Schools, laboratories and small workshops build grippers, small arms and walking legs from a catalogue family of brackets. They need a strong digital servo motor with an encoder that bolts into those brackets and knows its angle at switch-on. It works indoors, in the dry, at 10 to 30 °C, and must survive an accidental stall. We expect to sell 3,000 a year at about €160.

The brackets take M2 screws, 20.5 mm across, on two faces 32 mm apart: 8.3 and 29 mm behind the output axis above, 8.3 and 32.8 mm below. The output drives a Ø19.2 disc by a 25-tooth, Ø5.9 hobby spline with an M3 screw. An equal disc idles opposite on a Ø6 boss, also with an M3 screw. Two three-pin 5264 plugs (2.5 mm pitch, 3 A) enter from below, so that servos can be chained.

We mill, turn, cut gears, print plastics and work sheet metal. Suppliers cast, mould, forge, heat-treat, plate, assemble electronics and sell standard components.

| Need | Target or limit |
|---|---|
| Supply and bus | 12 V (9 to 12.6), half-duplex serial |
| Stall torque | 35 kg·cm (3.43 N·m) |
| Lasting torque, moving | 0.88 N·m, drawing 10 W |
| Unloaded speed | 45 rpm |
| Side load at the spline's end, stalled | 170 N |
| Rotation | endless, absolute within a turn |
| Angle step | 0.1° at most |
| Play at the output | 0.5° at most |
| Bracket's bay | 25 mm wide, 36 high; 10.5 before and 35.5 behind the axis |
| Mass | 90 g at most |
| Cost to make | €70 at most |

## Design

The side load and the stall torque are one event: a link on a 20 mm horn pulls with 3.43 / 0.02 = 170 N when the servo stalls. That case sizes the gears and bearings. The lasting load, 0.9 kg on a 100 mm lever, sizes the heat.

**A long train in a short box**

The bay is 25 mm wide, so I make the case 24.7 mm wide, and with 1 mm walls I have 22.7 mm inside. A brushed 17 × 18 mm motor fits upright there. It gives 18 mN·m stalled and 15,500 rpm free. A brushless motor would run cooler, but it needs a three-phase drive, and the €70 limit speaks for the brushed one. The speed target then asks for 15,500 / 45 = 344:1.

Three gear stages would lose less to friction, but they don't fit. The last mesh needs module 0.4 for strength, and our smallest hob is 0.3. The front wall, 9.1 mm from the output axis, then holds the output gear to about 43 teeth, or 3.6:1 on a 12-tooth pinion. The other two stages would need about 9.8:1 each, which is a 26 mm wheel on a 9-tooth pinion. So I take four stages: 42/9 × 44/10 × 47/10 × 43/12 = 345.8. At 0.86 a mesh, 0.55 of the torque gets through: 18 mN·m × 345.8 × 0.55 = 3.4 N·m.

I put the motor as far back as the wall allows, 25.4 mm behind the output. The third gear stands on the centre line at 11 mm. Putting the first gear on that same pin would save a pin, but its wheel would need a pitch radius of 13 mm to reach the motor, and would cut through the output shaft. So each compound gear gets its own pin, and the first two stand in a zigzag. The wheels overlap in layers: the third wheel runs 0.3 mm above the output gear, and the second wheel passes 0.2 mm from the third gear's neck.

The last mesh carries 3.43 / 0.0086 = 400 N. Over a 4.8 mm face, with a form factor of 0.3, that is 400 / (4.8 × 0.4 × 0.3) = 700 MPa at the root, so the gears are case-hardened 16MnCr5. The motor's pinion sees only 18 / 1.35 = 13 N, or 13 / (1.2 × 0.3 × 0.3) = 120 MPa at the root, and can be free-cutting brass, which yields near 300. Pinions are shifted by +0.4 and wheels by -0.4, which keeps the small pinions nearly free of undercut and leaves the centre distances standard.

A compound gear in one piece would leave the hob no room to run out between pinion and wheel. I hob them apart, with the pinion's teeth turned down over part of their length, and press the wheel on with a broached hole of the same tooth form. The teeth carry the torque, and the 0.01 mm press only holds the wheel in place.

**Five axes held by one block**

Play depends on where the axes stand. I therefore split the case into three and let the middle piece hold the motor, the lower output bearing and all three gear pins. Their seats are cut in one set-up, within Ø0.025 mm of their places. The pins are bought needle rollers, Ø1.5 and Ø2, already hard and ground. Turning shafts in bushes would add pieces and fits. The pins' upper ends slide into the top cover and locate it.

The case is milled from 6061 aluminium. Moulded plastic would be cheaper in large numbers, but it carries heat badly and creeps under pressed pins. Die castings would need three tools, paid off over 3,000 sets a year, and the seats would still have to be cut. Steel would turn 35 g of case into about 100 g and break the mass limit by itself. Milling asks for round inner corners, so the main pockets have at least R1.7. The pieces are anodised.

Four M1.6 × 20 screws go down through everything into the bottom cover. Their tips reach only 2.3 and 1.0 mm below its seam, so its threads stand up in spigots 2 mm into the middle case. That gives 4.3 mm of thread in front and 3.0 behind.

The output turns in two 6 × 13 × 3.5 ball bearings, 12 mm apart between centres. At stall the gear's 424 N and the link's 170 N add up, in the worst direction, to about 157 + 260 = 417 N on the upper bearing. I carry 430 N, against a static rating of 440. A larger bearing would be welcome, but the next one, 6 × 15, is 5 mm thick, and there are only 4.5 mm between the third wheel and the recess round the spline. The lower journal is a press fit. The upper one slides, so that the cover lifts off, and has 0.1 mm of end float so that the case screws don't load the bearings.

**Angle, current and heat**

A potentiometer has a gap in its turn and wears, which rules it out for endless rotation. I glue a Ø6 magnet, poled across, into a carrier on the shaft's lower end, over a 12-bit sensor on the board. One step is 360 / 4096 = 0.088°. The board is 1 mm FR4, notched round the motor, and carries the bridge, the controller and two sockets wired in parallel, each behind a fuse. Two short wires run from its rear ears down to the motor's tags, and a PET film covers the metal under them.

At the lasting torque the motor draws 0.15 + 2.65 × 0.88 / 3.43 = 0.83 A, or 10 W. About 3 W leave as work and 7 W as heat. The case has some 71 cm² of surface. At 10 W/m²K it sheds 0.07 W per kelvin, which would mean a rise of 100 K. So the controller must limit the duty: it releases the torque after 2 s above 2 A, at a summed winding temperature of 120 °C, or when the thermistor by the motor reads 50 °C. Bare metal at 70 °C burns skin, so the case has to stay under 55 °C. The 5 K between are for the heat that the motor still gives off once it is released, and are to be checked by measuring on the case.

**Putting it together**

Bearings and pins are pressed first. The motor goes into the middle case from below, the output shaft from above, then the magnet and the board from below. This core is set into the bottom cover. The loose gears go on their pins last, with grease, once nothing has to be turned over again, and the top cover closes them in. For service, the same four screws free both covers.

**Against the brief**

- Stall torque: 3.4 N·m by calculation; to be tested, since it rests on the assumed 0.55.
- Speed: narrowly missed. 15,500 / 345.8 = 44.8 rpm, and the gears' drag takes it lower. The motor needs a slightly faster winding, for which stall torque and current have to be worked out again; to be tested with the motor's spread.
- Lasting torque: the gears carry it, with 2,380 × √(0.88 / 3.43) = 1,210 MPa on the flanks of the 1,500 or so that case-hardened steel endures, and the draw is 10 W, but in steady motion a bare case misses it on heat. On a metal bracket it is to be tested. A case at 50 °C in a 30 °C room sheds 0.07 × 20 = 1.4 of the 7 W: will the buyer accept under 20% running time, or prescribe a metal bracket that adds four times the case's surface, some 280 cm²?
- Side load: to be tested. 430 N of 440 on the upper bearing leaves almost no margin, and the rating is to be confirmed.
- Supply and bus: the design is for 9 to 12.6 V; to be tested. The controller caps the current at 2.8 A, as a stall at 12.6 V would otherwise put 430 × 1.05 = 452 N on the upper bearing. If the gears pass on more than the assumed 0.55, the cap is set lower, where the output reaches 3.43 N·m. One stalled servo draws 2.8 A of the plug's 3 A, so two in a chain may not stall together. An overloaded plug can burn, so each socket has a time-lag fuse of 2.5 A. It passes 2.8 A for the 2 s of a stall, and opens within two minutes at 5 A. Loaded to three quarters, 1.9 A, it lasts, which is enough for two servos at 0.83 A. Whether it also bears several servos that start at once is to be tested.
- Accidental stall: to be tested, as the firmware isn't written.
- Rotation and angle step: met. The output turns without a stop, its own magnet gives the angle at switch-on, and 0.088° is under the 0.1° allowed.
- Play: the teeth alone give 0.21°. With pins and bearings I estimate 0.4°; to be tested.
- Bay: met, at 45.2 × 24.7 × 35.8 mm in 46 × 25 × 36, with 10.1 of 10.5 before the axis and 35.1 of 35.5 behind. Screw patterns, spline and idler boss follow the brackets.
- Mass: met. The pieces add up to about 79 g, of 90.
- Cost: not costed; the sum against €70 has to be drawn up before release. The brushed motor, the bought pins and a case without casting tools serve it.

Some weak spots stay open. At stall I estimate 2,320 and 2,380 MPa on the flanks of the last two meshes, against a limit of 2,400. That is too close for an estimate: the flanks have to be worked out in full, and the faces widened if they fall short. There is no slip clutch, so a hard blow can damage teeth; I have to ask the buyer whether the horn needs one. The gear bores must be lapped after hardening, because we can't grind holes that small; more than 0.02 mm of play there would break the 0.5° limit. There is no brake, so an arm sinks when the power goes, and no seal beyond the stepped lips, which is enough indoors in the dry. A sinking arm can trap a hand, but a shorted motor holds it to 44.8 × 0.88 / (0.018 × 345.8) = 6 rpm. While there is power, the controller shorts the released motor through the bridge. Without power this need is missed: it takes a switch that then closes by itself and bears the 2.8 A of a motor stopped from full speed. Its type and its place on the board have to be worked out.

The model below doesn't have this switch yet. The switch, the winding, the flanks, the cost and the buyer's answers on the lasting torque and the clutch hold up its release.

design.py (build123d, millimetres) builds the pieces and their assembly, and ends with product, the parts list, where each made piece names the folder of its shop programs. Its other words: bodies: what moves as one, the first standing still; joins: how the copies of a body hold; joints: a tree, each at 0 in the pose drawn; couples: gears, screws, belts and cables; cables: drawn only; order: each copy with the way it comes from, and how far; show: about six seconds of the product at work; yearly: how many are made in a year; spec: the ratings, loads, sizes and flows of such a product; drives: what moves each axis; tools: tool points with their payload; tolerances: datums, sizes and fits that matter, by piece. Part 1 of 2:

FILE: design.py
"""Serial bus servo: 12 V, 35 kg cm, 345:1, with a magnetic encoder on its output."""

import math
from typing import NamedTuple

from build123d import *


# The origin lies on the output axis at the floor; x runs to the rear. Names that end in _Z are heights above the floor.

# Case
FRONT_X, REAR_X, WIDTH = -10.1, 35.1, 24.7
CORNER_CUT, CORNER_R = 2.7, 2
LOWER_DECK_Z, LOWER_FACE_Z, LOWER_SEAM_Z = 1.9, 3.4, 13
UPPER_SEAM_Z, UPPER_FACE_Z, UPPER_DECK_Z, PAD_Z = 26.3, 32.4, 33.9, 35
DECK_X, HORN_ROOM_R = 5.6, 11.4  # the decks stand back from the discs
DECK_CORNER_R, DECK_TIP_R = 1, 0.4
PAD_WIDTH = 14
NOOK_X, NOOK_Y, NOOK_R = 30.5, 7.7, 2.1  # open pockets for the rear screws
RECESS_D, RECESS_DEPTH = 10.5, 0.5
NOTCH_WIDTH, NOTCH_HEIGHT = 2, 3
NOTCH_LENGTH = 4.5
EDGE = 0.25  # edge break
LEAD = 0.3  # lead-in of seats, lips and journals

# Underside
IDLER_D, IDLER_PLAY = 6, 0.04  # boss for the idler disc
IDLER_COLLAR_D, IDLER_COLLAR_Z = 8, 3
FOOT_X, FOOT_WIDTH, FOOT_R = (17.5, 31), 18.4, 1  # pad under the motor
WINDOW_LENGTH, WINDOW_WIDTH, WINDOW_R = 5.6, 21.4, 1  # for the bus plugs
EAR_GAP = 13  # between the ears of the lower deck


class Thread(NamedTuple):
    d: float
    pitch: float
    depth: float
    drilled: float

    @property
    def core(self):
        return round(self.d - self.pitch, 2)


# Mounting faces: M2 on the 20.5 pattern of the family's brackets
MOUNT_Y, MOUNT_FRONT_X, UPPER_MOUNT_X = 10.25, 8.3, 29
LOWER_MOUNT_X = 32.8
MOUNT_THREAD = Thread(2, 0.4, 3.5, 4.3)  # for screws that enter 2.9 at most
MOUNT_MOUTH_D = 2.3
HORN_THREAD = Thread(3, 0.5, 6.8, 7.8)  # for the M3 x 6 screw of the driven disc
IDLER_THREAD = Thread(3, 0.5, 5.3, 6)  # for an M3 x 5 screw and washer that retain the idler disc

# Screws: ISO 4762 M1.6 through the case, ISO 7045 M1.6 for the motor and the board; all are set with thread locker
SCREW_D, SCREW_PITCH, SCREW_HOLE_D = 1.6, 0.35, 1.8
CAP_D, CAP_HEIGHT, CAP_KEY = 3, 1.6, 1.5
PAN_D, PAN_HEIGHT = 3.2, 1.3
CASE_SCREW_LENGTH, PAN_SCREW_LENGTH = 20, 4
FRONT_SCREW, REAR_SCREW = (-7.1, 9.3), (32.8, 9.9)
FRONT_SINK_D, FRONT_SEAT_Z = 4, 30.7
REAR_SINK_D, REAR_SEAT_Z = 3.2, 32  # spot face under the head
SPIGOT_D, SPIGOT_Z, SPIGOT_PLAY = 3, 15, 0.2  # the bottom cover's threads reach up into the middle case
CASE_THREAD = Thread(SCREW_D, SCREW_PITCH, 6, 6.8)  # the front screws enter 4.3, the rear ones 3
BOARD_THREAD = Thread(SCREW_D, SCREW_PITCH, 3.7, 4.4)

# Inside of the case
WALL, ROOM_R = 1, 3.5
ROOM_FRONT_CUT, ROOM_REAR_CUT = 6.5, 5.6  # corners that are left for the screws
LIP, LIP_PLAY = 0.8, 0.04
UPPER_LIP_Z, LOWER_LIP_Z = 24.6, 10  # the upper lip enters before the gear pins do
POCKET_R = 1.7
PIN_RIB_WIDTH = 4.4
LEDGE_Z, CEILING_Z, ATTIC_Z = 27.7, 29.6, 31.4  # top cover: the bearing's boss, the pins' rib, the roof
LOFT_Z = 32.9  # under the deck
DOME_X, DOME_WIDTH, DOME_Z = (22.5, 32.5), 12, 34
GEAR_FLOOR_Z, WELL_FLOOR_Z = 22.9, 19.2  # middle case from above
PEDESTAL_D, PEDESTAL_Z = 2.8, 24.1  # the first two pins stand in these, and their gears on them
WHEEL_GAP = 0.2  # between the first wheel and the side wall
CRADLE_Z, BOSS_Z, CELLAR_Z = 14, 15, 18.2  # middle case from below: the motor's cradle, the bosses, the floor
LIP_GAP = 12  # the lower lip is open behind the motor
POST_D, RIB_WIDTH, RIB_Z = 3.8, 5.4, 7.1
FRONT_FLOOR_Z, REAR_FLOOR_Z, SUMP_Z = 4.4, 2.9, 1  # bottom cover


class Gear(NamedTuple):
    module: float
    teeth: int
    shift: float
    backlash: float

    @property
    def pitch_d(self):
        return self.module * self.teeth

    @property
    def tip_d(self):
        return self.pitch_d + 2 * self.module * (1 + self.shift)

    @property
    def root_d(self):
        return self.pitch_d - 2 * self.module * (1.25 - self.shift)


class Pin(NamedTuple):
    d: float
    length: float
    drilled: float  # its seats and its gear, before they are sized
    hub_d: float  # the plain end on which its gear stands


class Seat(NamedTuple):
    d: float  # of the pinion's turned-down teeth
    pilot_d: float  # of the wheel's hole, before it is broached
    lead: float

    @property
    def mouth_d(self):
        return self.pilot_d + 2 * self.lead


def gear_pair(module, pinion_teeth, wheel_teeth, backlash):
    return Gear(module, pinion_teeth, SHIFT, PINION_BACKLASH), Gear(module, wheel_teeth, -SHIFT, backlash - PINION_BACKLASH)


# Reducer: 42/9 x 44/10 x 47/10 x 43/12 = 345 (345.8)
# The fast meshes run loose and the last one close; with the pins' play the output rocks 0.4 degrees.
# Stalled, the last two meshes bear 2320 and 2380 MPa on their flanks, of the 2400 that their case takes.
PRESSURE_ANGLE, SHIFT, PINION_BACKLASH = 20, 0.4, 0.008
MOTOR_PINION, FIRST_WHEEL = gear_pair(0.3, 9, 42, 0.06)
FIRST_PINION, SECOND_WHEEL = gear_pair(0.3, 10, 44, 0.05)
SECOND_PINION, THIRD_WHEEL = gear_pair(0.3, 10, 47, 0.03)
THIRD_PINION, OUTPUT_GEAR = gear_pair(0.4, 12, 43, 0.016)
FIRST_FACE, SECOND_FACE, THIRD_FACE, OUTPUT_FACE = 1.2, 1.5, 2.8, 4.8
FIRST_WHEEL_Z, SECOND_WHEEL_Z, THIRD_WHEEL_Z, OUTPUT_GEAR_Z = 23.1, 27.7, 24.6, 19.5
MOTOR_X, ZIGZAG = 25.4, 22  # the second pin stands so many degrees off the centre line

# Each compound gear turns along its whole length on a fixed pin, a needle roller to ISO 3096
# The third bears 7 MPa at the lasting load and 27 stalled. The pins are pressed into the middle case to one height, and dowel the top cover.
SMALL_PIN, LARGE_PIN = Pin(1.5, 9.8, 1.35, 2.4), Pin(2, 15.8, 1.8, 4)
PIN_TOP_Z, PIN_END_R, PIN_END_GAP = 31.2, 0.15, 0.1
PIN_PRESS, PIN_SLIP = 0.02, 0.02  # in the middle case, in the top cover
PIN_PLAY, GEAR_FLOAT, COLLAR = 0.012, 0.15, 0.2  # the bores are lapped to F7 once the wheels are on
REAM_STOCK, RUN_OUT = 0.2, 0.5  # the drill runs so far past the reamer

# Each wheel is pressed on the turned-down teeth of its pinion
SMALL_SEAT, LARGE_SEAT, WHEEL_PRESS = Seat(3.1, 2.65, 0.35), Seat(5, 4.3, 0.4), 0.01
FIRST_HUB_D, FIRST_HUB_Z, FIRST_RECESS_D = 4.7, 26.5, 3.3
THIRD_NECK_D = 3.1

# Output shaft: 25T hobby servo spline
SPLINE_TEETH, SPLINE_D, SPLINE_ROOT_D, SPLINE_TOP_Z, SPLINE_CHAMFER = 25, 5.9, 5.4, 35.8, 0.25
NECK_D, NECK_R, NECK_Z = 5.3, 0.5, 31.65  # the spline's grooves run out into this neck
SHAFT_HOLE_D, SHAFT_END_Z, SHAFT_FLOAT, SHOULDER_D, SHOULDER_R = 6.2, 15.5, 0.1, 7, 0.5

# Output bearings: two 686, which bear 440 N at rest, in M7 seats
# Stalled against a link on a horn of 20, gears and horn together load the upper one with 430 N and the lower one with 350.
BEARING_BORE, BEARING_D, BEARING_WIDTH, INNER_RING_D, OUTER_RING_BORE = 6, 13, 3.5, 8, 11
BEARING_SEAT_D, RELIEF_D, RELIEF_DEPTH = 12.995, 10.8, 0.15  # the case's shoulders touch the outer rings only
LOWER_JOURNAL_D = 6.004  # k5; seat and journal take 0.005 of the bearing's 0.008 to 0.013 of clearance
UPPER_JOURNAL_D = 5.995  # g5, so that the cover lifts off

# Encoder
MAGNET_D, MAGNET_HEIGHT, MAGNET_Z, GLUE_PLAY = 6, 2, 12.7, 0.1
CARRIER_D, STEM_D, STEM_LENGTH, STEM_PRESS, STEM_HOLE_DEPTH = 7.6, 3, 6.5, 0.02, 7.5
STEM_FREE_D = 3.2  # the stem passes free through the journal and grips inside the gear, so it doesn't swell the bearing

# Motor
MOTOR_D, MOTOR_LENGTH, MOTOR_FACE_Z, MOTOR_PLAY = 17, 18, 21.3, 0.2
MOTOR_BOSS_D, MOTOR_BOSS_HEIGHT, MOTOR_BOSS_PLAY = 5, 1.2, 0.02
MOTOR_SHAFT_D, MOTOR_SHAFT_LENGTH = 1, 3.5
MOTOR_SCREW_CIRCLE, MOTOR_SCREW_ANGLE = 11, 120
MOTOR_TAG_R, MOTOR_TAG_LENGTH = 6, 1.5
MOTOR_PINION_LENGTH, MOTOR_PINION_PRESS = 2, 0.015

# Board, bus sockets (Molex 5267-03A, for 5264 plugs) and film
BOARD_THICKNESS, BOARD_GAP, BOARD_EAR_X, BOARD_NOTCH_R = 1, 0.25, 21, 8.9
BOARD_SCREW, BOARD_HOLE_D = (9, 8.6), 1.7  # the close holes keep the sensor within 0.25 of the magnet's axis
MOTOR_PAD, MOTOR_PAD_HOLE_D, WIRE_D = (18.8, 8.7), 1, 0.9
SOCKET_X, SOCKET_Y, SOCKET_PITCH, SOCKET_HOLE_D = 14, 5.05, 2.5, 0.85
SOCKET_LENGTH, SOCKET_WIDTH, SOCKET_HEIGHT, SOCKET_PIN_OFFSET = 9.9, 4.9, 6, 0.65
BUS_FUSE = (7.5, 4)  # under the board, one for each socket
FILM, FILM_GAP = 0.2, 0.3

# Tolerances of the fits; a band is (under, over) the size as drawn
BEARING_SEAT_BAND, LOWER_JOURNAL_BAND, UPPER_JOURNAL_BAND = (-0.013, 0.005), (-0.003, 0.002), (-0.004, 0.001)  # M7, k5, g5
GEAR_BORE_BAND = (-0.014, 0.004)  # as hardened: no wider than F7, since the lap only opens a bore
SEAT_POSITION = 0.025  # of the pins' and the motor's seats, which are cut in one set-up with the bearing's

# Worked out from the sizes above
UP = (Align.CENTER, Align.CENTER, Align.MIN)
DOWN = (Align.CENTER, Align.CENTER, Align.MAX)
RECESS_Z = UPPER_FACE_Z - RECESS_DEPTH
UPPER_SHOULDER_Z = LEDGE_Z - SHAFT_FLOAT  # the case screws put no load on the bearings
LOWER_BEARING_Z = WELL_FLOOR_Z - BEARING_WIDTH
GEAR_TOP_Z = CEILING_Z - GEAR_FLOAT
PIN_SEAT_Z, THIRD_SEAT_Z = PIN_TOP_Z + PIN_END_GAP, PIN_TOP_Z - LARGE_PIN.length - PIN_END_GAP
STEM_FREE_DEPTH = OUTPUT_GEAR_Z - SHAFT_END_Z
MOTOR_PINION_Z = MOTOR_FACE_Z + MOTOR_SHAFT_LENGTH - MOTOR_PINION_LENGTH
BOARD_Z = LOWER_LIP_Z - BOARD_THICKNESS
SOCKET_PIN_X = SOCKET_X + SOCKET_PIN_OFFSET


def both_sides(*points):
    return [(x, side * y) for x, y in points for side in (1, -1)]


def polar(centre, radius, degrees):
    return centre[0] + radius * math.cos(math.radians(degrees)), centre[1] + radius * math.sin(math.radians(degrees))


def bearing_of(start, end):
    return math.degrees(math.atan2(end[1] - start[1], end[0] - start[0]))


def centres(pinion, wheel):
    return (pinion.pitch_d + wheel.pitch_d) / 2


def apex(left, left_side, right, right_side):
    """The third corner of a triangle, to the right of the line from left to right."""
    base = math.dist(left, right)
    angle = math.degrees(math.acos((left_side**2 + base**2 - right_side**2) / (2 * left_side * base)))
    return polar(left, left_side, bearing_of(left, right) - angle)


OUTPUT_AT, MOTOR_AT = (0, 0), (MOTOR_X, 0)
THIRD_AT = (centres(THIRD_PINION, OUTPUT_GEAR), 0)
SECOND_AT = polar(THIRD_AT, centres(SECOND_PINION, THIRD_WHEEL), ZIGZAG)
FIRST_AT = apex(SECOND_AT, centres(FIRST_PINION, SECOND_WHEEL), MOTOR_AT, centres(MOTOR_PINION, FIRST_WHEEL))
PEDESTALS = [FIRST_AT, SECOND_AT]
PINS = [(SMALL_PIN, PEDESTALS), (LARGE_PIN, [THIRD_AT])]
CASE_SCREWS = both_sides(FRONT_SCREW, REAR_SCREW)
UPPER_MOUNTS = both_sides((MOUNT_FRONT_X, MOUNT_Y), (UPPER_MOUNT_X, MOUNT_Y))
LOWER_MOUNTS = both_sides((MOUNT_FRONT_X, MOUNT_Y), (LOWER_MOUNT_X, MOUNT_Y))
MOTOR_SCREWS = [polar(MOTOR_AT, MOTOR_SCREW_CIRCLE / 2, MOTOR_SCREW_ANGLE + turn) for turn in (0, 180)]
SOCKET_PINS = both_sides(*[(SOCKET_PIN_X, SOCKET_Y + k * SOCKET_PITCH) for k in (-1, 0, 1)])


# Outlines that the pieces share


def mirrored(*points):
    """The corners of an outline that is symmetric about x, from those of its +y half, front to rear."""
    return [(x, -y) for x, y in points] + list(reversed(points))


def corners_at(sketch, *points):
    return [v for v in sketch.vertices() if any(math.dist((v.X, abs(v.Y)), p) < 0.01 for p in points)]


def case_outline():
    side = WIDTH / 2
    with BuildSketch() as outline:
        Polygon(*mirrored((FRONT_X, side - CORNER_CUT), (FRONT_X + CORNER_CUT, side), (REAR_X, side)), align=None)
        fillet(outline.vertices(), CORNER_R)
    return outline.sketch


def room_outline(inset=0.0):
    """The eight-sided room inside the walls; the lips and the board follow it."""
    front, rear, side = FRONT_X + WALL, REAR_X - WALL, WIDTH / 2 - WALL
    with BuildSketch() as outline:
        Polygon(*mirrored((front, side - ROOM_FRONT_CUT), (front + ROOM_FRONT_CUT, side), (rear - ROOM_REAR_CUT, side), (rear, side - ROOM_REAR_CUT)), align=None)
        fillet(outline.vertices(), ROOM_R)
        if inset:
            offset(amount=-inset)
    return outline.sketch


def band(span, width=WIDTH, radius=0.0):
    """A rectangle on the centre line, between two values of x."""
    with BuildSketch() as outline:
        with Locations((sum(span) / 2, 0)):
            Rectangle(span[1] - span[0], width)
        if radius:
            fillet(outline.vertices(), radius)
    return outline.sketch


def sharp_corners(sketch):
    """The corners at which an outline isn't tangent."""
    def way(edge, vertex):
        return edge.tangent_at(0 if (edge.position_at(0) - Vector(vertex)).length < 1e-4 else 1)

    found = []
    for vertex in sketch.vertices():
        first, second = [e for e in sketch.edges() if any((Vector(v) - Vector(vertex)).length < 1e-4 for v in e.vertices())]
        if way(first, vertex).cross(way(second, vertex)).length > 0.01:
            found.append(vertex)
    return found


def upper_deck_outline():
    side = WIDTH / 2
    with BuildSketch() as outline:
        Polygon(*mirrored((DECK_X, side), (NOOK_X, side), (NOOK_X, NOOK_Y), (REAR_X, NOOK_Y)), align=None)
        fillet(corners_at(outline, (NOOK_X, NOOK_Y)), NOOK_R)
        fillet(corners_at(outline, (NOOK_X, side), (REAR_X, NOOK_Y)), DECK_CORNER_R)
        Circle(HORN_ROOM_R, mode=Mode.SUBTRACT)
        fillet(outline.vertices().group_by(Axis.X)[0], DECK_TIP_R)
    return outline.sketch


def pad_outline():
    with BuildSketch() as outline:
        add(band((DECK_X, REAR_X), PAD_WIDTH))
        Circle(HORN_ROOM_R, mode=Mode.SUBTRACT)
        fillet(sharp_corners(outline), DECK_CORNER_R)
    return outline.sketch


def pocket(room, *standing):
    """A room less the posts and bosses that stand in it, with the round corners that an end mill leaves; scraps of room stay full."""
    with BuildSketch() as outline:
        add(room)
        add(standing, mode=Mode.SUBTRACT)
    with BuildSketch() as rounded:
        for field in outline.faces().filter_by(lambda face: face.area > (4 * POCKET_R) ** 2):
            add(Face(field.outer_wire().offset_2d(-POCKET_R).offset_2d(POCKET_R)))
    return rounded.sketch


def posts(places):
    """Posts that stand against the side walls."""
    with BuildSketch() as outline:
        with Locations(*[(x, y + math.copysign(POST_D / 2, y)) for x, y in places]):
            SlotCenterToCenter(POST_D, POST_D, rotation=90)
    return outline.sketch


def ribs(width, *points):
    """Round-ended ribs from each point to the next."""
    with BuildSketch() as outline:
        for start, end in zip(points, points[1:]):
            SlotCenterPoint(((start[0] + end[0]) / 2, (start[1] + end[1]) / 2), end, width)
    return outline.sketch


def disc(at, diameter):
    with BuildSketch() as outline:
        with Locations(at):
            Circle(diameter / 2)
    return outline.sketch


def bearing_boss():
    """The boss round an output bearing, tied to the front wall."""
    return disc(OUTPUT_AT, BEARING_D + 2 * WALL) + ribs(RIB_WIDTH, (FRONT_X, 0), OUTPUT_AT)


def vault_outline():
    """Room in the top cover for the second wheel."""
    return pocket(room_outline(LIP_PLAY + LIP), posts(UPPER_MOUNTS), bearing_boss())


def attic_outline(*standing):
    """Room in the top cover round the rib that carries the pins."""
    return pocket(room_outline(LIP_PLAY + LIP), posts(UPPER_MOUNTS), bearing_boss(), ribs(PIN_RIB_WIDTH, OUTPUT_AT, THIRD_AT, SECOND_AT, FIRST_AT), *standing)


def loft_outline():
    """The part of the attic that lies under the deck."""
    return attic_outline(band((FRONT_X, HORN_ROOM_R + WALL)), band((NOOK_X - WALL, REAR_X)))


def dome_outline():
    """Room under the label pad."""
    return band(DOME_X, DOME_WIDTH, ROOM_R)


def gear_room_outline():
    """Room over the gear floor; the side wall is eased for the first wheel."""
    return room_outline() + disc(FIRST_AT, FIRST_WHEEL.tip_d + 2 * WHEEL_GAP)


def well_outline():
    """Room for the output gear and the third pinion."""
    return pocket(room_outline(), motor_cradle())


def board_room_outline(*standing):
    """Room over the board, inside the lower lip and round the posts for the board's screws."""
    return pocket(room_outline(LIP_PLAY + LIP), posts(both_sides(BOARD_SCREW)), *standing)


def motor_cradle():
    return disc(MOTOR_AT, MOTOR_D + MOTOR_PLAY + 2 * WALL)


def cellar_outline():
    """Pockets under the gear floor, to both sides of the rib that carries the bearing and the third pin."""
    return board_room_outline(motor_cradle(), bearing_boss(), band((FRONT_X, BEARING_D / 2)), ribs(PIN_RIB_WIDTH, OUTPUT_AT, MOTOR_AT))


def basin_outline():
    """Room under the board, round the mounting posts and the rib that holds the notch and the idler's thread."""
    return pocket(room_outline(), posts(both_sides((MOUNT_FRONT_X, MOUNT_Y))), ribs(RIB_WIDTH, (FRONT_X, 0), OUTPUT_AT))


def straight_walls(inset):
    """The four straight stretches of the room's wall, clear of its corners."""
    return [edge for axis in (Axis.X, Axis.Y) for edge in room_outline(inset).edges().filter_by(axis)]


def motor_bay_outline():
    return pocket(room_outline(), band((FRONT_X, SOCKET_X + WINDOW_LENGTH / 2 + LIP)))


def foot_outline():
    return band(FOOT_X, FOOT_WIDTH, FOOT_R)


def sump_outline(inset=0.0):
    """Room in the foot pad for the motor's tags."""
    rim = WALL + inset
    return band((FOOT_X[0] + rim, FOOT_X[1] - rim), FOOT_WIDTH - 2 * rim, POCKET_R - inset)


def window_outline():
    return band((SOCKET_X - WINDOW_LENGTH / 2, SOCKET_X + WINDOW_LENGTH / 2), WINDOW_WIDTH, WINDOW_R)


def lower_deck_outline():
    with BuildSketch() as outline:
        add(case_outline())
        add(band((DECK_X, REAR_X)), mode=Mode.INTERSECT)
        fillet(outline.vertices().group_by(Axis.X)[0], DECK_CORNER_R)
        Circle(HORN_ROOM_R, mode=Mode.SUBTRACT)
        add(band((DECK_X, SOCKET_X), EAR_GAP), mode=Mode.SUBTRACT)
    return outline.sketch


def notch_outline():
    with BuildSketch() as outline:
        with Locations((FRONT_X, 0)):
            SlotOverall(2 * NOTCH_LENGTH, NOTCH_WIDTH)
    return outline.sketch


def board_outline():
    with BuildSketch() as outline:
        add(room_outline(BOARD_GAP))
        add(band((FRONT_X, BOARD_EAR_X)), mode=Mode.INTERSECT)
        with Locations(MOTOR_AT):
            Circle(BOARD_NOTCH_R, mode=Mode.SUBTRACT)
        fillet(sharp_corners(outline), DECK_CORNER_R / 2)
    return outline.sketch


def gear_outline(gear):
    """Involute teeth, the first one on +x."""
    def involute(angle):
        return math.tan(angle) - angle

    pressure = math.radians(PRESSURE_ANGLE)
    base, root, tip = gear.pitch_d / 2 * math.cos(pressure), gear.root_d / 2, gear.tip_d / 2
    thickness = gear.module * (math.pi / 2 + 2 * gear.shift * math.tan(pressure)) - gear.backlash
    start = max(base, root)
    radii = [start + (tip - start) * (k / 5) ** 1.5 for k in range(6)]
    flank = [(r, math.degrees(thickness / gear.pitch_d + involute(pressure) - involute(math.acos(min(base / r, 1))))) for r in radii]
    left, right = ([polar((0, 0), r, side * half) for r, half in flank] for side in (1, -1))
    with BuildSketch() as tooth:
        with BuildLine():
            Spline(*right)
            ThreePointArc(right[-1], (tip, 0), left[-1])
            Spline(*left)
            Polyline(left[0], (0, 0), right[0])
        make_face()
        Circle(root - gear.module, mode=Mode.SUBTRACT)
    with BuildSketch() as outline:
        Circle(root)
        with PolarLocations(0, gear.teeth):
            add(tooth.sketch)
    return outline.sketch


def topped_outline(gear, diameter):
    """Teeth that are turned down to a diameter."""
    with BuildSketch() as outline:
        add(gear_outline(gear))
        Circle(diameter / 2, mode=Mode.INTERSECT)
    return outline.sketch


def toothed_hole(pinion, seat):
    """The broached hole that grips a pinion's seat, with no play on the flanks."""
    with BuildSketch() as outline:
        add(topped_outline(pinion, seat.d - WHEEL_PRESS))
        Circle(seat.pilot_d / 2)
    return outline.sketch


def level(z, outline):
    return Plane.XY.offset(z) * outline


def drilled(diameter, depth):
    """A blind hole from z = 0 downward, with the drill's point."""
    with BuildPart() as hole:
        with BuildSketch(Plane.XZ):
            Polygon((0, 0), (0, -depth - diameter / 2 * math.tan(math.radians(20))), (diameter / 2, -depth), (diameter / 2, 0), align=None)
        revolve(axis=Axis.Z)
    return hole.part


def tapped(thread):
    """A blind tapped hole from z = 0 downward."""
    with BuildPart() as hole:
        add(drilled(thread.core, thread.drilled))
        Cylinder(thread.d / 2, thread.depth, align=DOWN)
    return hole.part


def countersink(mouth_d, hole_d):
    """The 90 degree lead-in of a hole, from z = 0 downward."""
    with BuildPart() as sink:
        Cone(hole_d / 4, mouth_d / 2, mouth_d / 2 - hole_d / 4, align=DOWN)
    return sink.part


def pin_seat(pin, diameter, depth):
    """From z = 0 downward: sized to a depth, and drilled on beyond it."""
    with BuildPart() as seat:
        Cylinder(diameter / 2, depth, align=DOWN)
        Cylinder(pin.drilled / 2, depth + RUN_OUT, align=DOWN)
        add(countersink(diameter + 2 * LEAD, diameter))
    return seat.part


def at_height(z, places, upside_down=False):
    return [Location((x, y, z), (180 * upside_down, 0, 0)) for x, y in places]


def rims(part, z, diameter):
    return [e for e in part.edges().filter_by(GeomType.CIRCLE) if abs(e.arc_center.Z - z) < 1e-4 and abs(2 * e.radius - diameter) < 1e-4]


def raised(outline, low_z, high_z):
    """A step of the top cover, with its upper edge broken."""
    with BuildPart() as step:
        extrude(level(low_z, outline), high_z - low_z, dir=(0, 0, 1))
        chamfer(step.edges().group_by(Axis.Z)[-1], EDGE)
    return step.part


# The case


def make_top_cover():
    with BuildPart() as cover:
        extrude(level(UPPER_LIP_Z, room_outline(LIP_PLAY)), UPPER_SEAM_Z - UPPER_LIP_Z)
        chamfer(cover.edges().group_by(Axis.Z)[0], LEAD)
        add(raised(case_outline(), UPPER_SEAM_Z, UPPER_FACE_Z))
        add(raised(upper_deck_outline(), UPPER_FACE_Z - EDGE, UPPER_DECK_Z))
        add(raised(pad_outline(), UPPER_DECK_Z - EDGE, PAD_Z))
        with Locations((0, 0, UPPER_FACE_Z)):
            Cylinder(RECESS_D / 2, RECESS_DEPTH, align=DOWN, mode=Mode.SUBTRACT)
        # gear room
        for outline, top_z in ((room_outline(LIP_PLAY + LIP), LEDGE_Z), (vault_outline(), CEILING_Z), (attic_outline(), ATTIC_Z), (loft_outline(), LOFT_Z), (dome_outline(), DOME_Z)):
            extrude(level(UPPER_LIP_Z, outline), top_z - UPPER_LIP_Z, mode=Mode.SUBTRACT)
        # seat of the upper bearing
        with Locations((0, 0, LEDGE_Z)):
            Cylinder(BEARING_SEAT_D / 2, BEARING_WIDTH, align=UP, mode=Mode.SUBTRACT)
            Cylinder(RELIEF_D / 2, BEARING_WIDTH + RELIEF_DEPTH, align=UP, mode=Mode.SUBTRACT)
            Cylinder(SHAFT_HOLE_D / 2, UPPER_FACE_Z - LEDGE_Z, align=UP, mode=Mode.SUBTRACT)
        chamfer(rims(cover, LEDGE_Z, BEARING_SEAT_D), LEAD)
        # seats of the gear pins
        for pin, places in PINS:
            with Locations(*at_height(CEILING_Z, places, upside_down=True)):
                add(pin_seat(pin, pin.d + PIN_SLIP, PIN_SEAT_Z - CEILING_Z), mode=Mode.SUBTRACT)
        # case screws and mounting holes
        for screw, sink_d, seat_z in ((FRONT_SCREW, FRONT_SINK_D, FRONT_SEAT_Z), (REAR_SCREW, REAR_SINK_D, REAR_SEAT_Z)):
            with Locations(*at_height(UPPER_FACE_Z, both_sides(screw))):
                CounterBoreHole(SCREW_HOLE_D / 2, sink_d / 2, UPPER_FACE_Z - seat_z)
        with Locations(*at_height(UPPER_DECK_Z, UPPER_MOUNTS)):
            add(tapped(MOUNT_THREAD), mode=Mode.SUBTRACT)
            add(countersink(MOUNT_MOUTH_D, MOUNT_THREAD.d), mode=Mode.SUBTRACT)
    return cover.part


def make_middle_case():
    with BuildPart() as case:
        extrude(level(LOWER_LIP_Z, room_outline(LIP_PLAY)), LOWER_SEAM_Z - LOWER_LIP_Z)
        chamfer(case.edges().group_by(Axis.Z)[0], LEAD)
        extrude(level(LOWER_LIP_Z, band((MOTOR_X, REAR_X), LIP_GAP)), LOWER_SEAM_Z - LOWER_LIP_Z, mode=Mode.SUBTRACT)
        extrude(level(LOWER_SEAM_Z, case_outline()), UPPER_SEAM_Z - LOWER_SEAM_Z)
        # gear floor
        extrude(level(GEAR_FLOOR_Z, room_outline()), UPPER_SEAM_Z - GEAR_FLOOR_Z, mode=Mode.SUBTRACT)
        chamfer(case.faces().sort_by(Axis.Z)[-1].inner_wires()[0].edges(), LEAD)
        for outline, floor_z in ((gear_room_outline(), GEAR_FLOOR_Z), (well_outline(), WELL_FLOOR_Z)):
            extrude(level(floor_z, outline), UPPER_SEAM_Z - floor_z, mode=Mode.SUBTRACT)
        with Locations(*at_height(GEAR_FLOOR_Z, PEDESTALS)):
            Cylinder(PEDESTAL_D / 2, PEDESTAL_Z - GEAR_FLOOR_Z, align=UP)
        # room over the board
        for outline, top_z in ((board_room_outline(), CRADLE_Z), (board_room_outline(motor_cradle()), BOSS_Z), (cellar_outline(), CELLAR_Z)):
            extrude(level(LOWER_LIP_Z, outline), top_z - LOWER_LIP_Z, mode=Mode.SUBTRACT)
        # seat of the lower bearing
        with Locations((0, 0, WELL_FLOOR_Z)):
            CounterBoreHole(RELIEF_D / 2, BEARING_SEAT_D / 2, BEARING_WIDTH)
        chamfer(rims(case, WELL_FLOOR_Z, BEARING_SEAT_D), LEAD)
        # motor pocket, with the hole that centres the motor's boss
        with Locations((*MOTOR_AT, MOTOR_FACE_Z)):
            Cylinder((MOTOR_D + MOTOR_PLAY) / 2, MOTOR_FACE_Z - LOWER_LIP_Z, align=DOWN, mode=Mode.SUBTRACT)
            Hole(MOTOR_BOSS_D / 2)
        chamfer(rims(case, MOTOR_FACE_Z, MOTOR_BOSS_D), LEAD)
        with Locations(*at_height(GEAR_FLOOR_Z, MOTOR_SCREWS)):
            Hole(SCREW_HOLE_D / 2, GEAR_FLOOR_Z - MOTOR_FACE_Z)
        # seats of the gear pins
        with Locations(*at_height(PEDESTAL_Z, PEDESTALS)):
            add(pin_seat(SMALL_PIN, SMALL_PIN.d - PIN_PRESS, PEDESTAL_Z - MOTOR_FACE_Z), mode=Mode.SUBTRACT)
        with Locations((*THIRD_AT, WELL_FLOOR_Z)):
            add(pin_seat(LARGE_PIN, LARGE_PIN.d - PIN_PRESS, WELL_FLOOR_Z - THIRD_SEAT_Z), mode=Mode.SUBTRACT)
        # screws
        with Locations(*at_height(LOWER_SEAM_Z, CASE_SCREWS, upside_down=True)):
            CounterBoreHole(SCREW_HOLE_D / 2, (SPIGOT_D + SPIGOT_PLAY) / 2, SPIGOT_Z + SPIGOT_PLAY - LOWER_SEAM_Z)
        with Locations(*at_height(LOWER_LIP_Z, both_sides(BOARD_SCREW), upside_down=True)):
            add(tapped(BOARD_THREAD), mode=Mode.SUBTRACT)
    return case.part


def make_bottom_cover():
    with BuildPart() as cover:
        extrude(level(LOWER_FACE_Z, case_outline()), LOWER_SEAM_Z - LOWER_FACE_Z)
        extrude(level(LOWER_DECK_Z, lower_deck_outline()), LOWER_FACE_Z - LOWER_DECK_Z)
        extrude(foot_outline(), LOWER_DECK_Z)
        # idler boss
        Cylinder((IDLER_D - IDLER_PLAY) / 2, LOWER_FACE_Z, align=UP)
        with Locations((0, 0, IDLER_COLLAR_Z)):
            Cylinder(IDLER_COLLAR_D / 2, LOWER_FACE_Z - IDLER_COLLAR_Z, align=UP)
        chamfer(cover.edges().group_by(Axis.Z)[0], EDGE)
        # spigots for the case screws
        with Locations(*at_height(LOWER_SEAM_Z, CASE_SCREWS)):
            Cylinder(SPIGOT_D / 2, SPIGOT_Z - LOWER_SEAM_Z, align=UP)
        chamfer(rims(cover, SPIGOT_Z, SPIGOT_D), LEAD)
        # room for the board and the motor
        for outline, floor_z in ((room_outline(), RIB_Z), (basin_outline(), FRONT_FLOOR_Z), (motor_bay_outline(), REAR_FLOOR_Z), (sump_outline(), SUMP_Z)):
            extrude(level(floor_z, outline), LOWER_SEAM_Z - floor_z, mode=Mode.SUBTRACT)
        for wall in straight_walls(LEAD):  # lead-in for the lip
            extrude(level(LOWER_SEAM_Z, ribs(4 * LEAD, *[(v.X, v.Y) for v in wall.vertices()])), -1.5 * LEAD, taper=45, mode=Mode.SUBTRACT)
        extrude(window_outline(), FRONT_FLOOR_Z, mode=Mode.SUBTRACT)
        extrude(level(LOWER_FACE_Z, notch_outline()), NOTCH_HEIGHT, mode=Mode.SUBTRACT)
        # threads
        with Locations(*at_height(SPIGOT_Z, CASE_SCREWS)):
            add(tapped(CASE_THREAD), mode=Mode.SUBTRACT)
        with Locations(*at_height(LOWER_DECK_Z, LOWER_MOUNTS, upside_down=True)):
            add(tapped(MOUNT_THREAD), mode=Mode.SUBTRACT)
            add(countersink(MOUNT_MOUTH_D, MOUNT_THREAD.d), mode=Mode.SUBTRACT)
        with Locations(*at_height(0, [OUTPUT_AT], upside_down=True)):
            add(tapped(IDLER_THREAD), mode=Mode.SUBTRACT)
    return cover.part


# The reducer


def spline_groove():
    """The section of one 90 degree groove, on +x."""
    reach = SPLINE_D - SPLINE_ROOT_D
    with BuildSketch() as groove:
        Polygon((SPLINE_ROOT_D / 2, 0), (SPLINE_ROOT_D / 2 + reach, -reach), (SPLINE_ROOT_D / 2 + reach, reach), align=None)
    return groove.sketch


def make_output_shaft():
    lower, upper, shoulder, spline = LOWER_JOURNAL_D / 2, UPPER_JOURNAL_D / 2, SHOULDER_D / 2, SPLINE_D / 2
    with BuildPart() as shaft:
        with BuildSketch(Plane.XZ):
            Polygon((0, SHAFT_END_Z), (lower - LEAD, SHAFT_END_Z), (lower, SHAFT_END_Z + LEAD), (lower, WELL_FLOOR_Z),
                    (shoulder, WELL_FLOOR_Z), (shoulder, UPPER_SHOULDER_Z), (upper, UPPER_SHOULDER_Z), (upper, NECK_Z), (spline, NECK_Z),
                    (spline, SPLINE_TOP_Z - SPLINE_CHAMFER), (spline - SPLINE_CHAMFER, SPLINE_TOP_Z), (0, SPLINE_TOP_Z), align=None)
            with Locations((NECK_D / 2 + NECK_R, NECK_Z)):
                Circle(NECK_R, mode=Mode.SUBTRACT)
        revolve(axis=Axis.Z)
        with BuildSketch(Plane.XY.offset(NECK_Z)):
            with PolarLocations(0, SPLINE_TEETH):
                add(spline_groove())
        extrude(amount=SPLINE_TOP_Z - NECK_Z, mode=Mode.SUBTRACT)
        extrude(level(OUTPUT_GEAR_Z, gear_outline(OUTPUT_GEAR)), OUTPUT_FACE)
        fillet(rims(shaft, OUTPUT_GEAR_Z + OUTPUT_FACE, SHOULDER_D), SHOULDER_R)
        with Locations((0, 0, SPLINE_TOP_Z)):
            add(tapped(HORN_THREAD), mode=Mode.SUBTRACT)
        with Locations(*at_height(SHAFT_END_Z, [OUTPUT_AT], upside_down=True)):
            add(drilled(STEM_D, STEM_HOLE_DEPTH), mode=Mode.SUBTRACT)
            add(drilled(STEM_FREE_D, STEM_FREE_DEPTH), mode=Mode.SUBTRACT)
            add(countersink(STEM_FREE_D + 2 * LEAD, STEM_FREE_D), mode=Mode.SUBTRACT)
    return shaft.part


def make_motor_pinion():
    with BuildPart() as pinion:
        extrude(gear_outline(MOTOR_PINION), MOTOR_PINION_LENGTH)
        Hole((MOTOR_SHAFT_D - MOTOR_PINION_PRESS) / 2)
    return pinion.part


def wheel_seat(pinion, seat, length):
    """A pinion's turned-down teeth, from z = 0 down to their lead-in."""
    with BuildPart() as blank:
        Cylinder(seat.d / 2 + seat.lead, length, align=DOWN)
        chamfer(blank.edges().group_by(Axis.Z)[0], 2 * seat.lead)
    with BuildPart() as teeth:
        extrude(topped_outline(pinion, seat.d), -length)
        add(blank.part, mode=Mode.INTERSECT)
    return teeth.part


def pin_bore(pin, length):
    """A gear's bore, from its lead-in at z = 0 upward."""
    with BuildPart() as bore:
        Cylinder((pin.d + PIN_PLAY) / 2, length, align=UP)
        add(countersink(pin.d + 2 * EDGE, pin.d), rotation=(180, 0, 0))
    return bore.part


def make_first_pinion():
    length, seat_top = GEAR_TOP_Z - PEDESTAL_Z, FIRST_HUB_Z - PEDESTAL_Z
    with BuildPart() as pinion:
        extrude(level(seat_top, gear_outline(FIRST_PINION)), length - COLLAR - seat_top)
        with Locations((0, 0, seat_top)):
            add(wheel_seat(FIRST_PINION, SMALL_SEAT, seat_top))
            Cylinder(SMALL_PIN.hub_d / 2, length - seat_top, align=UP)
        add(pin_bore(SMALL_PIN, length), mode=Mode.SUBTRACT)
    return pinion.part


def make_first_wheel():
    length = FIRST_HUB_Z - FIRST_WHEEL_Z
    with BuildPart() as wheel:
        extrude(gear_outline(FIRST_WHEEL), FIRST_FACE)
        Cylinder(FIRST_HUB_D / 2, length, align=UP)  # the tall hub lifts the pinion to the second wheel
        extrude(toothed_hole(FIRST_PINION, SMALL_SEAT), length, mode=Mode.SUBTRACT)
        Cylinder(FIRST_RECESS_D / 2, PEDESTAL_Z - FIRST_WHEEL_Z, align=UP, mode=Mode.SUBTRACT)  # over the pin's pedestal
        with Locations((0, 0, length)):
            add(countersink(SMALL_SEAT.mouth_d, SMALL_SEAT.pilot_d), mode=Mode.SUBTRACT)
    return wheel.part


def make_second_pinion():
    length, hub_top, teeth_top = (z - PEDESTAL_Z for z in (GEAR_TOP_Z, THIRD_WHEEL_Z, SECOND_WHEEL_Z))
    with BuildPart() as pinion:
        Cylinder(SMALL_PIN.hub_d / 2, hub_top, align=UP)  # the first wheel passes beside this hub
        extrude(level(hub_top, gear_outline(SECOND_PINION)), teeth_top - hub_top)
        with Locations((0, 0, teeth_top)):
            add(wheel_seat(SECOND_PINION, SMALL_SEAT, length - teeth_top), rotation=(180, 0, 0))
        add(pin_bore(SMALL_PIN, length), mode=Mode.SUBTRACT)
    return pinion.part


def make_second_wheel():
    with BuildPart() as wheel:
        extrude(gear_outline(SECOND_WHEEL), SECOND_FACE)
        extrude(toothed_hole(SECOND_PINION, SMALL_SEAT), SECOND_FACE, mode=Mode.SUBTRACT)
        add(countersink(SMALL_SEAT.mouth_d, SMALL_SEAT.pilot_d), rotation=(180, 0, 0), mode=Mode.SUBTRACT)
    return wheel.part


def make_third_pinion():
    length, teeth_top = GEAR_TOP_Z - WELL_FLOOR_Z, THIRD_WHEEL_Z - WELL_FLOOR_Z
    with BuildPart() as pinion:
        Cylinder(LARGE_PIN.hub_d / 2, COLLAR, align=UP)
        extrude(level(COLLAR, gear_outline(THIRD_PINION)), teeth_top - COLLAR)
        with Locations((0, 0, teeth_top)):
            add(wheel_seat(THIRD_PINION, LARGE_SEAT, THIRD_FACE), rotation=(180, 0, 0))
        Cylinder(THIRD_NECK_D / 2, length, align=UP)  # the second wheel passes beside this neck
        add(pin_bore(LARGE_PIN, length), mode=Mode.SUBTRACT)
    return pinion.part


def make_third_wheel():
    with BuildPart() as wheel:
        extrude(gear_outline(THIRD_WHEEL), THIRD_FACE)
        extrude(toothed_hole(THIRD_PINION, LARGE_SEAT), THIRD_FACE, mode=Mode.SUBTRACT)
        add(countersink(LARGE_SEAT.mouth_d, LARGE_SEAT.pilot_d), rotation=(180, 0, 0), mode=Mode.SUBTRACT)
    return wheel.part


# Encoder and electrics


def make_magnet_carrier():
    with BuildPart() as carrier:
        Cylinder(CARRIER_D / 2, SHAFT_END_Z - MAGNET_Z, align=UP)
        Cylinder((STEM_D + STEM_PRESS) / 2, SHAFT_END_Z - MAGNET_Z + STEM_LENGTH, align=UP)
        chamfer(carrier.edges().group_by(Axis.Z)[-1], LEAD)
        Cylinder((MAGNET_D + GLUE_PLAY) / 2, MAGNET_HEIGHT, align=UP, mode=Mode.SUBTRACT)
    return carrier.part


def make_control_board():
    with BuildPart() as board:
        extrude(board_outline(), BOARD_THICKNESS)
        for places, diameter in ((both_sides(BOARD_SCREW), BOARD_HOLE_D), (SOCKET_PINS, SOCKET_HOLE_D), (both_sides(MOTOR_PAD), MOTOR_PAD_HOLE_D)):
            with Locations(*places):
                Hole(diameter / 2)
    return board.part


def make_insulating_film():
    with BuildPart() as film:
        extrude(sump_outline(FILM_GAP), FILM)
    return film.part


# Bought pieces


def make_motor():
    cap_length, cap_step, tag_width, tag_thickness = 1.5, 1, 1.5, 0.3
    with BuildPart() as motor:
        Cylinder(MOTOR_D / 2, MOTOR_LENGTH - cap_length, align=DOWN)
        fillet(motor.edges().group_by(Axis.Z)[-1], 0.6)
        with Locations((0, 0, cap_length - MOTOR_LENGTH)):
            Cylinder(MOTOR_D / 2 - cap_step, cap_length, align=DOWN)  # brush cap
        Cylinder((MOTOR_BOSS_D - MOTOR_BOSS_PLAY) / 2, MOTOR_BOSS_HEIGHT, align=UP)
        chamfer(motor.edges().group_by(Axis.Z)[-1], LEAD)
        with Locations((0, 0, -MOTOR_LENGTH)):
            Cylinder(MOTOR_BOSS_D / 2, MOTOR_BOSS_HEIGHT, align=DOWN)  # rear bearing
            with Locations(*both_sides((0, MOTOR_TAG_R))):
                Box(tag_width, tag_thickness, MOTOR_TAG_LENGTH, align=DOWN)
        with Locations((0, 0, MOTOR_BOSS_HEIGHT)):
            Cylinder(MOTOR_SHAFT_D / 2 + 0.02, MOTOR_LENGTH + MOTOR_BOSS_HEIGHT, align=DOWN, mode=Mode.SUBTRACT)
        with PolarLocations(MOTOR_SCREW_CIRCLE / 2, 2, MOTOR_SCREW_ANGLE):
            Cylinder(SCREW_D / 2, 3, align=DOWN, mode=Mode.SUBTRACT)
    return motor.part


def make_motor_shaft():
    with BuildPart() as shaft:
        with Locations((0, 0, MOTOR_SHAFT_LENGTH)):
            Cylinder(MOTOR_SHAFT_D / 2, MOTOR_SHAFT_LENGTH + MOTOR_LENGTH - SHAFT_FLOAT, align=DOWN)
        chamfer(shaft.edges().group_by(Axis.Z)[-1], 0.1)
    return shaft.part


def needle_roller(pin):
    with BuildPart() as roller:
        Cylinder(pin.d / 2, pin.length, align=DOWN)
        fillet(roller.edges().filter_by(GeomType.CIRCLE), PIN_END_R)
    return roller.part


def make_small_gear_pin():
    return needle_roller(SMALL_PIN)


def make_large_gear_pin():
    return needle_roller(LARGE_PIN)


def outer_ring():
    with BuildPart() as ring:
        Cylinder(BEARING_D / 2, BEARING_WIDTH, align=UP)
        chamfer(ring.edges().filter_by(GeomType.CIRCLE), 0.15)
        Hole(OUTER_RING_BORE / 2)
        with Locations((0, 0, BEARING_WIDTH / 2)):
            Cylinder(OUTER_RING_BORE / 2, BEARING_WIDTH - 0.3)
        Hole(INNER_RING_D / 2 + 0.02)
    return ring.part


def inner_ring():
    with BuildPart() as ring:
        Cylinder(INNER_RING_D / 2, BEARING_WIDTH, align=UP)
        Hole(BEARING_BORE / 2)
        chamfer(ring.edges().filter_by(GeomType.CIRCLE).sort_by(SortBy.RADIUS)[:2], 0.15)
    return ring.part


def make_lower_bearing_outer_ring():
    return outer_ring()


def make_lower_bearing_inner_ring():
    return inner_ring()


def make_upper_bearing_outer_ring():
    return outer_ring()


def make_upper_bearing_inner_ring():
    return inner_ring()


def make_magnet():
    with BuildPart() as magnet:
        Cylinder(MAGNET_D / 2, MAGNET_HEIGHT, align=UP)
        chamfer(magnet.edges().filter_by(GeomType.CIRCLE), 0.15)
    return magnet.part


def make_bus_socket():
    """It hangs under z = 0, with its row of pins along y; two cut corners of the wall next to the pins key the plug."""
    wall, key, floor, pin_d, tail = 0.6, 1.1, 1.4, 0.7, 3.5
    front, rear, side = -SOCKET_WIDTH / 2, SOCKET_WIDTH / 2, SOCKET_LENGTH / 2
    with BuildPart() as socket:
        with BuildSketch() as shroud:
            Polygon(*mirrored((front, side), (rear - key, side), (rear, side - key)), align=None)
        extrude(amount=-SOCKET_HEIGHT)
        with BuildSketch(Plane.XY.offset(-floor)):
            add(shroud.sketch)
            offset(amount=-wall, kind=Kind.INTERSECTION)
        extrude(amount=-SOCKET_HEIGHT, mode=Mode.SUBTRACT)
        with Locations(*[(SOCKET_PIN_OFFSET, k * SOCKET_PITCH, tail) for k in (-1, 0, 1)]):
            Cylinder(pin_d / 2, tail + SOCKET_HEIGHT - 1, align=DOWN)
    return socket.part


def make_bus_fuse():
    """A 1206 chip that lies flat under z = 0."""
    with BuildPart() as fuse:
        Box(1.6, 3.2, 1, align=DOWN)
    return fuse.part


def make_case_screw():
    with BuildPart() as screw:
        Cylinder(CAP_D / 2, CAP_HEIGHT, align=UP)
        fillet(screw.edges().group_by(Axis.Z)[-1], 0.35)
        Cylinder(SCREW_D / 2, CASE_SCREW_LENGTH, align=DOWN)
        chamfer(screw.edges().group_by(Axis.Z)[0], 0.19)
        with BuildSketch(Plane.XY.offset(CAP_HEIGHT)):
            RegularPolygon(CAP_KEY / 2, 6, major_radius=False, rotation=30)
        extrude(amount=-0.9, mode=Mode.SUBTRACT)
        with Locations((0, 0, CAP_HEIGHT)):
            add(countersink(1.8, CAP_KEY), mode=Mode.SUBTRACT)
    return screw.part


def make_pan_screw():
    with BuildPart() as screw:
        Cylinder(PAN_D / 2, PAN_HEIGHT, align=UP)
        fillet(screw.edges().group_by(Axis.Z)[-1], 0.65)
        Cylinder(SCREW_D / 2, PAN_SCREW_LENGTH, align=DOWN)
        chamfer(screw.edges().group_by(Axis.Z)[0], 0.19)
        with BuildSketch(Plane.XY.offset(PAN_HEIGHT)):
            Rectangle(1.6, 0.4)
            Rectangle(0.4, 1.6)
        extrude(amount=-0.75, mode=Mode.SUBTRACT)
    return screw.part


def meshed(gear, at, mate, mate_at, mate_turn):
    """The turn of a gear at which its teeth stand in the gaps of its mate."""
    line = bearing_of(mate_at, at)
    return (line + 180 + 180 / gear.teeth + (line - mate_turn) * mate.teeth / gear.teeth) % (360 / gear.teeth)

THIRD_TURN = meshed(THIRD_PINION, THIRD_AT, OUTPUT_GEAR, OUTPUT_AT, 0)
SECOND_TURN = meshed(SECOND_PINION, SECOND_AT, THIRD_WHEEL, THIRD_AT, THIRD_TURN)
FIRST_TURN = meshed(FIRST_PINION, FIRST_AT, SECOND_WHEEL, SECOND_AT, SECOND_TURN)
MOTOR_TURN = meshed(MOTOR_PINION, MOTOR_AT, FIRST_WHEEL, FIRST_AT, FIRST_TURN)

if __name__ == "__main__":
    small_gear_pin, case_screw, pan_screw = make_small_gear_pin(), make_case_screw(), make_pan_screw()
    bus_socket, bus_fuse = make_bus_socket(), make_bus_fuse()
    assembly = Compound(children=[
        Location() * make_bottom_cover(),  # Bottom cover-1
        Location() * make_middle_case(),  # Middle case-1
        Location() * make_top_cover(),  # Top cover-1
        *[place * case_screw for place in at_height(FRONT_SEAT_Z, both_sides(FRONT_SCREW)) + at_height(REAR_SEAT_Z, both_sides(REAR_SCREW))],  # Case screw
        Location() * make_output_shaft(),  # Output shaft-1
        Location((0, 0, LOWER_BEARING_Z)) * make_lower_bearing_outer_ring(),  # Lower bearing outer ring-1
        Location((0, 0, LOWER_BEARING_Z)) * make_lower_bearing_inner_ring(),  # Lower bearing inner ring-1
        Location((0, 0, LEDGE_Z)) * make_upper_bearing_outer_ring(),  # Upper bearing outer ring-1
        Location((0, 0, LEDGE_Z)) * make_upper_bearing_inner_ring(),  # Upper bearing inner ring-1
        Location((*THIRD_AT, WELL_FLOOR_Z), THIRD_TURN) * make_third_pinion(),  # Third pinion-1
        Location((*THIRD_AT, THIRD_WHEEL_Z), THIRD_TURN) * make_third_wheel(),  # Third wheel-1
        Location((*SECOND_AT, PEDESTAL_Z), SECOND_TURN) * make_second_pinion(),  # Second pinion-1
        Location((*SECOND_AT, SECOND_WHEEL_Z), SECOND_TURN) * make_second_wheel(),  # Second wheel-1
        Location((*FIRST_AT, PEDESTAL_Z), FIRST_TURN) * make_first_pinion(),  # First pinion-1
        Location((*FIRST_AT, FIRST_WHEEL_Z), FIRST_TURN) * make_first_wheel(),  # First wheel-1
        *[place * small_gear_pin for place in at_height(PIN_TOP_Z, PEDESTALS)],  # Small gear pin
        Location((*THIRD_AT, PIN_TOP_Z)) * make_large_gear_pin(),  # Large gear pin-1
        Location((*MOTOR_AT, MOTOR_FACE_Z)) * make_motor(),  # Motor-1
        Location((*MOTOR_AT, MOTOR_FACE_Z)) * make_motor_shaft(),  # Motor shaft-1
        Location((*MOTOR_AT, MOTOR_PINION_Z), MOTOR_TURN) * make_motor_pinion(),  # Motor pinion-1
        *[place * pan_screw for place in at_height(GEAR_FLOOR_Z, MOTOR_SCREWS) + at_height(BOARD_Z, both_sides(BOARD_SCREW), upside_down=True)],  # Pan screw
        Location((0, 0, MAGNET_Z)) * make_magnet_carrier(),  # Magnet carrier-1
        Location((0, 0, MAGNET_Z)) * make_magnet(),  # Magnet-1
        Location((0, 0, BOARD_Z)) * make_control_board(),  # Control board-1
        *[place * bus_socket for place in at_height(BOARD_Z, both_sides((SOCKET_X, SOCKET_Y)))],  # Bus socket
        *[place * bus_fuse for place in at_height(BOARD_Z, both_sides(BUS_FUSE))],  # Bus fuse
        Location((0, 0, SUMP_Z)) * make_insulating_film(),  # Insulating film-1
    ])

ALUMINIUM, GEAR_STEEL, BRASS = "aluminium 6061-T6", "case-hardening steel 16MnCr5", "brass C360"
BEARING = "open ball bearing 686, 6 x 13 x 3.5, clearance MC4"
MOTOR = "brushed DC motor 17 x 18, 12 V, 15500 rpm, 18 mN m and 2.8 A stalled"
GEAR_PINS = ["Small gear pin-1", "Small gear pin-2", "Large gear pin-1"]
ABOVE, BELOW = [0, 0, 1], [0, 0, -1]
ON_LOWER_JOURNAL, ON_UPPER_JOURNAL = [LOWER_JOURNAL_D / 2, 0, LOWER_BEARING_Z + 1], [UPPER_JOURNAL_D / 2, 0, LEDGE_Z + 1]


def made(folder, material, finish):
    return {"folder": folder, "material": material, "finish": finish}


def hinge(name, at):
    return {"name": name, "type": "hinge", "on": "case", "moves": name, "at": [*at, UPPER_SEAM_Z], "axis": [0, 0, 1]}


def couple(follows, drive, pinion, wheel, between):
    return {"follows": follows, "drive": drive, "ratio": -wheel.teeth / pinion.teeth, "between": between}


def put(copies, way, travel):
    return {"put": copies, "from": way, "travel": travel}


def sized(at, size):
    return {"at": at, "size": size}


def case_tolerances(bearing_z, seats):
    """From the upper seam, the bearing's seat and the first of the other seats."""
    bearing = [*OUTPUT_AT, bearing_z + 1]
    return {"datums": [[FRONT_X + WALL / 2, 0, UPPER_SEAM_Z], bearing, seats[0]],
            "features": [sized(bearing, BEARING_SEAT_BAND), *[{**sized(at, "H7"), "position": SEAT_POSITION} for at in seats]]}


def motor_wire(side, colour):
    """From an ear of the board, down beside the motor and under it to its tag."""
    tag_z = MOTOR_FACE_Z - MOTOR_LENGTH - MOTOR_TAG_LENGTH + WIRE_D / 2
    return {"d": WIRE_D, "finish": colour + " plastic", "through": [
        ["case", [MOTOR_PAD[0], side * MOTOR_PAD[1], BOARD_Z], BELOW],
        ["case", [MOTOR_PAD[0] + 0.5, side * (MOTOR_PAD[1] - 0.7), 4.8], [0.3, -0.25 * side, -1]],
        ["case", [MOTOR_X - 0.75, side * MOTOR_TAG_R, tag_z], [1, -0.3 * side, 0]]]}


product = {
    "name": "Serial bus servo",
    "yearly": 3000,
    "pieces": {
        "Top cover": made("top_cover", ALUMINIUM, "#2b2b2c anodised"),
        "Middle case": made("middle_case", ALUMINIUM, "#d9282b anodised"),
        "Bottom cover": made("bottom_cover", ALUMINIUM, "#2b2b2c anodised"),
        "Output shaft": made("output_shaft", GEAR_STEEL, "nickel"),
        "Third pinion": made("third_pinion", GEAR_STEEL, "steel"),
        "Third wheel": made("third_wheel", GEAR_STEEL, "steel"),
        "Second pinion": made("second_pinion", GEAR_STEEL, "steel"),
        "Second wheel": made("second_wheel", GEAR_STEEL, "steel"),
        "First pinion": made("first_pinion", GEAR_STEEL, "steel"),
        "First wheel": made("first_wheel", GEAR_STEEL, "steel"),
        "Motor pinion": made("motor_pinion", BRASS, "brass"),
        "Magnet carrier": made("magnet_carrier", ALUMINIUM, "aluminium"),
        "Control board": made("control_board", "FR4", "green plastic"),
        "Insulating film": made("insulating_film", "PET", "white plastic"),
        "Motor": {"bought": MOTOR, "material": "steel", "finish": "zinc steel", "grams": 17,
                  "threads": [{"male": False, "d": SCREW_D, "pitch": SCREW_PITCH, "from": [x - MOTOR_X, y, 0], "to": [x - MOTOR_X, y, -3]} for x, y in MOTOR_SCREWS]},
        "Motor shaft": {"bought": MOTOR, "material": "steel", "finish": "steel", "grams": 0.13},  # the armature's mass is counted with the can
        "Lower bearing outer ring": {"bought": BEARING, "material": "bearing steel", "finish": "steel", "grams": 1.3},
        "Lower bearing inner ring": {"bought": BEARING, "material": "bearing steel", "finish": "steel", "grams": 0.6},
        "Upper bearing outer ring": {"bought": BEARING, "material": "bearing steel", "finish": "steel", "grams": 1.3},
        "Upper bearing inner ring": {"bought": BEARING, "material": "bearing steel", "finish": "steel", "grams": 0.6},
        "Small gear pin": {"bought": "needle roller 1.5 x 9.8, ISO 3096, grade 2, ground", "material": "hardened steel, 60 HRC", "finish": "ground steel", "grams": 0.13},
        "Large gear pin": {"bought": "needle roller 2 x 15.8, ISO 3096, grade 2, ground", "material": "hardened steel, 60 HRC", "finish": "ground steel", "grams": 0.39},
        "Magnet": {"bought": "encoder magnet 6 x 2, poled across its diameter, N35H, 120 C", "material": "neodymium N35H", "finish": "nickel", "grams": 0.42},
        "Bus socket": {"bought": "shrouded pin header Molex 5267-03A, 3 pins at 2.5, 3 A", "material": "PA6", "finish": "#efe9d6 plastic", "grams": 0.3},
        "Bus fuse": {"bought": "chip fuse 1206, 2.5 A, time-lag, 32 V", "material": "FR4", "finish": "white plastic", "grams": 0.01},
        "Case screw": {"bought": "ISO4762 M1.6x20", "finish": "blackened steel"},
        "Pan screw": {"bought": "ISO7045 M1.6x4"},
    },
    "bodies": {
        "case": ["Bottom cover-1", "Middle case-1", "Top cover-1"],
        "output": ["Output shaft-1", "Lower bearing inner ring-1", "Upper bearing inner ring-1", "Magnet carrier-1", "Magnet-1"],
        "third gear": ["Third pinion-1", "Third wheel-1"],
        "second gear": ["Second pinion-1", "Second wheel-1"],
        "first gear": ["First pinion-1", "First wheel-1"],
        "rotor": ["Motor shaft-1", "Motor pinion-1"],
    },
    "joins": [
        ["Lower bearing outer ring-1", "Middle case-1", "press"],
        ["Upper bearing outer ring-1", "Top cover-1", "press"],
        ["Lower bearing inner ring-1", "Output shaft-1", "press"],
        *[[pin, "Middle case-1", "press"] for pin in GEAR_PINS],
        *[[f"{stage} wheel-1", f"{stage} pinion-1", "press"] for stage in ("First", "Second", "Third")],
        ["Motor pinion-1", "Motor shaft-1", "press"],
        ["Magnet carrier-1", "Output shaft-1", "press"],
        ["Magnet-1", "Magnet carrier-1", "glue"],
        ["Bus socket-1", "Control board-1", "solder"],
        ["Bus socket-2", "Control board-1", "solder"],
        ["Bus fuse-1", "Control board-1", "solder"],
        ["Bus fuse-2", "Control board-1", "solder"],
        ["Insulating film-1", "Bottom cover-1", "glue"],  # self-adhesive
    ],
    "joints": [hinge("output", OUTPUT_AT), hinge("third gear", THIRD_AT), hinge("second gear", SECOND_AT), hinge("first gear", FIRST_AT), hinge("rotor", MOTOR_AT)],
    "couples": [
        couple("third gear", "output", THIRD_PINION, OUTPUT_GEAR, ["Third pinion-1", "Output shaft-1"]),
        couple("second gear", "third gear", SECOND_PINION, THIRD_WHEEL, ["Second pinion-1", "Third wheel-1"]),
        couple("first gear", "second gear", FIRST_PINION, SECOND_WHEEL, ["First pinion-1", "Second wheel-1"]),
        couple("rotor", "first gear", MOTOR_PINION, FIRST_WHEEL, ["Motor pinion-1", "First wheel-1"]),
    ],
    "drives": [{"joint": "output", "by": ["Motor-1", "Motor shaft-1"], "rated": 0.88, "peak": 3.43, "speed": 270, "brake": False}],
    "tools": [{"on": "Output shaft-1", "at": [0, 0, SPLINE_TOP_Z], "payload_kg": 0.9}],
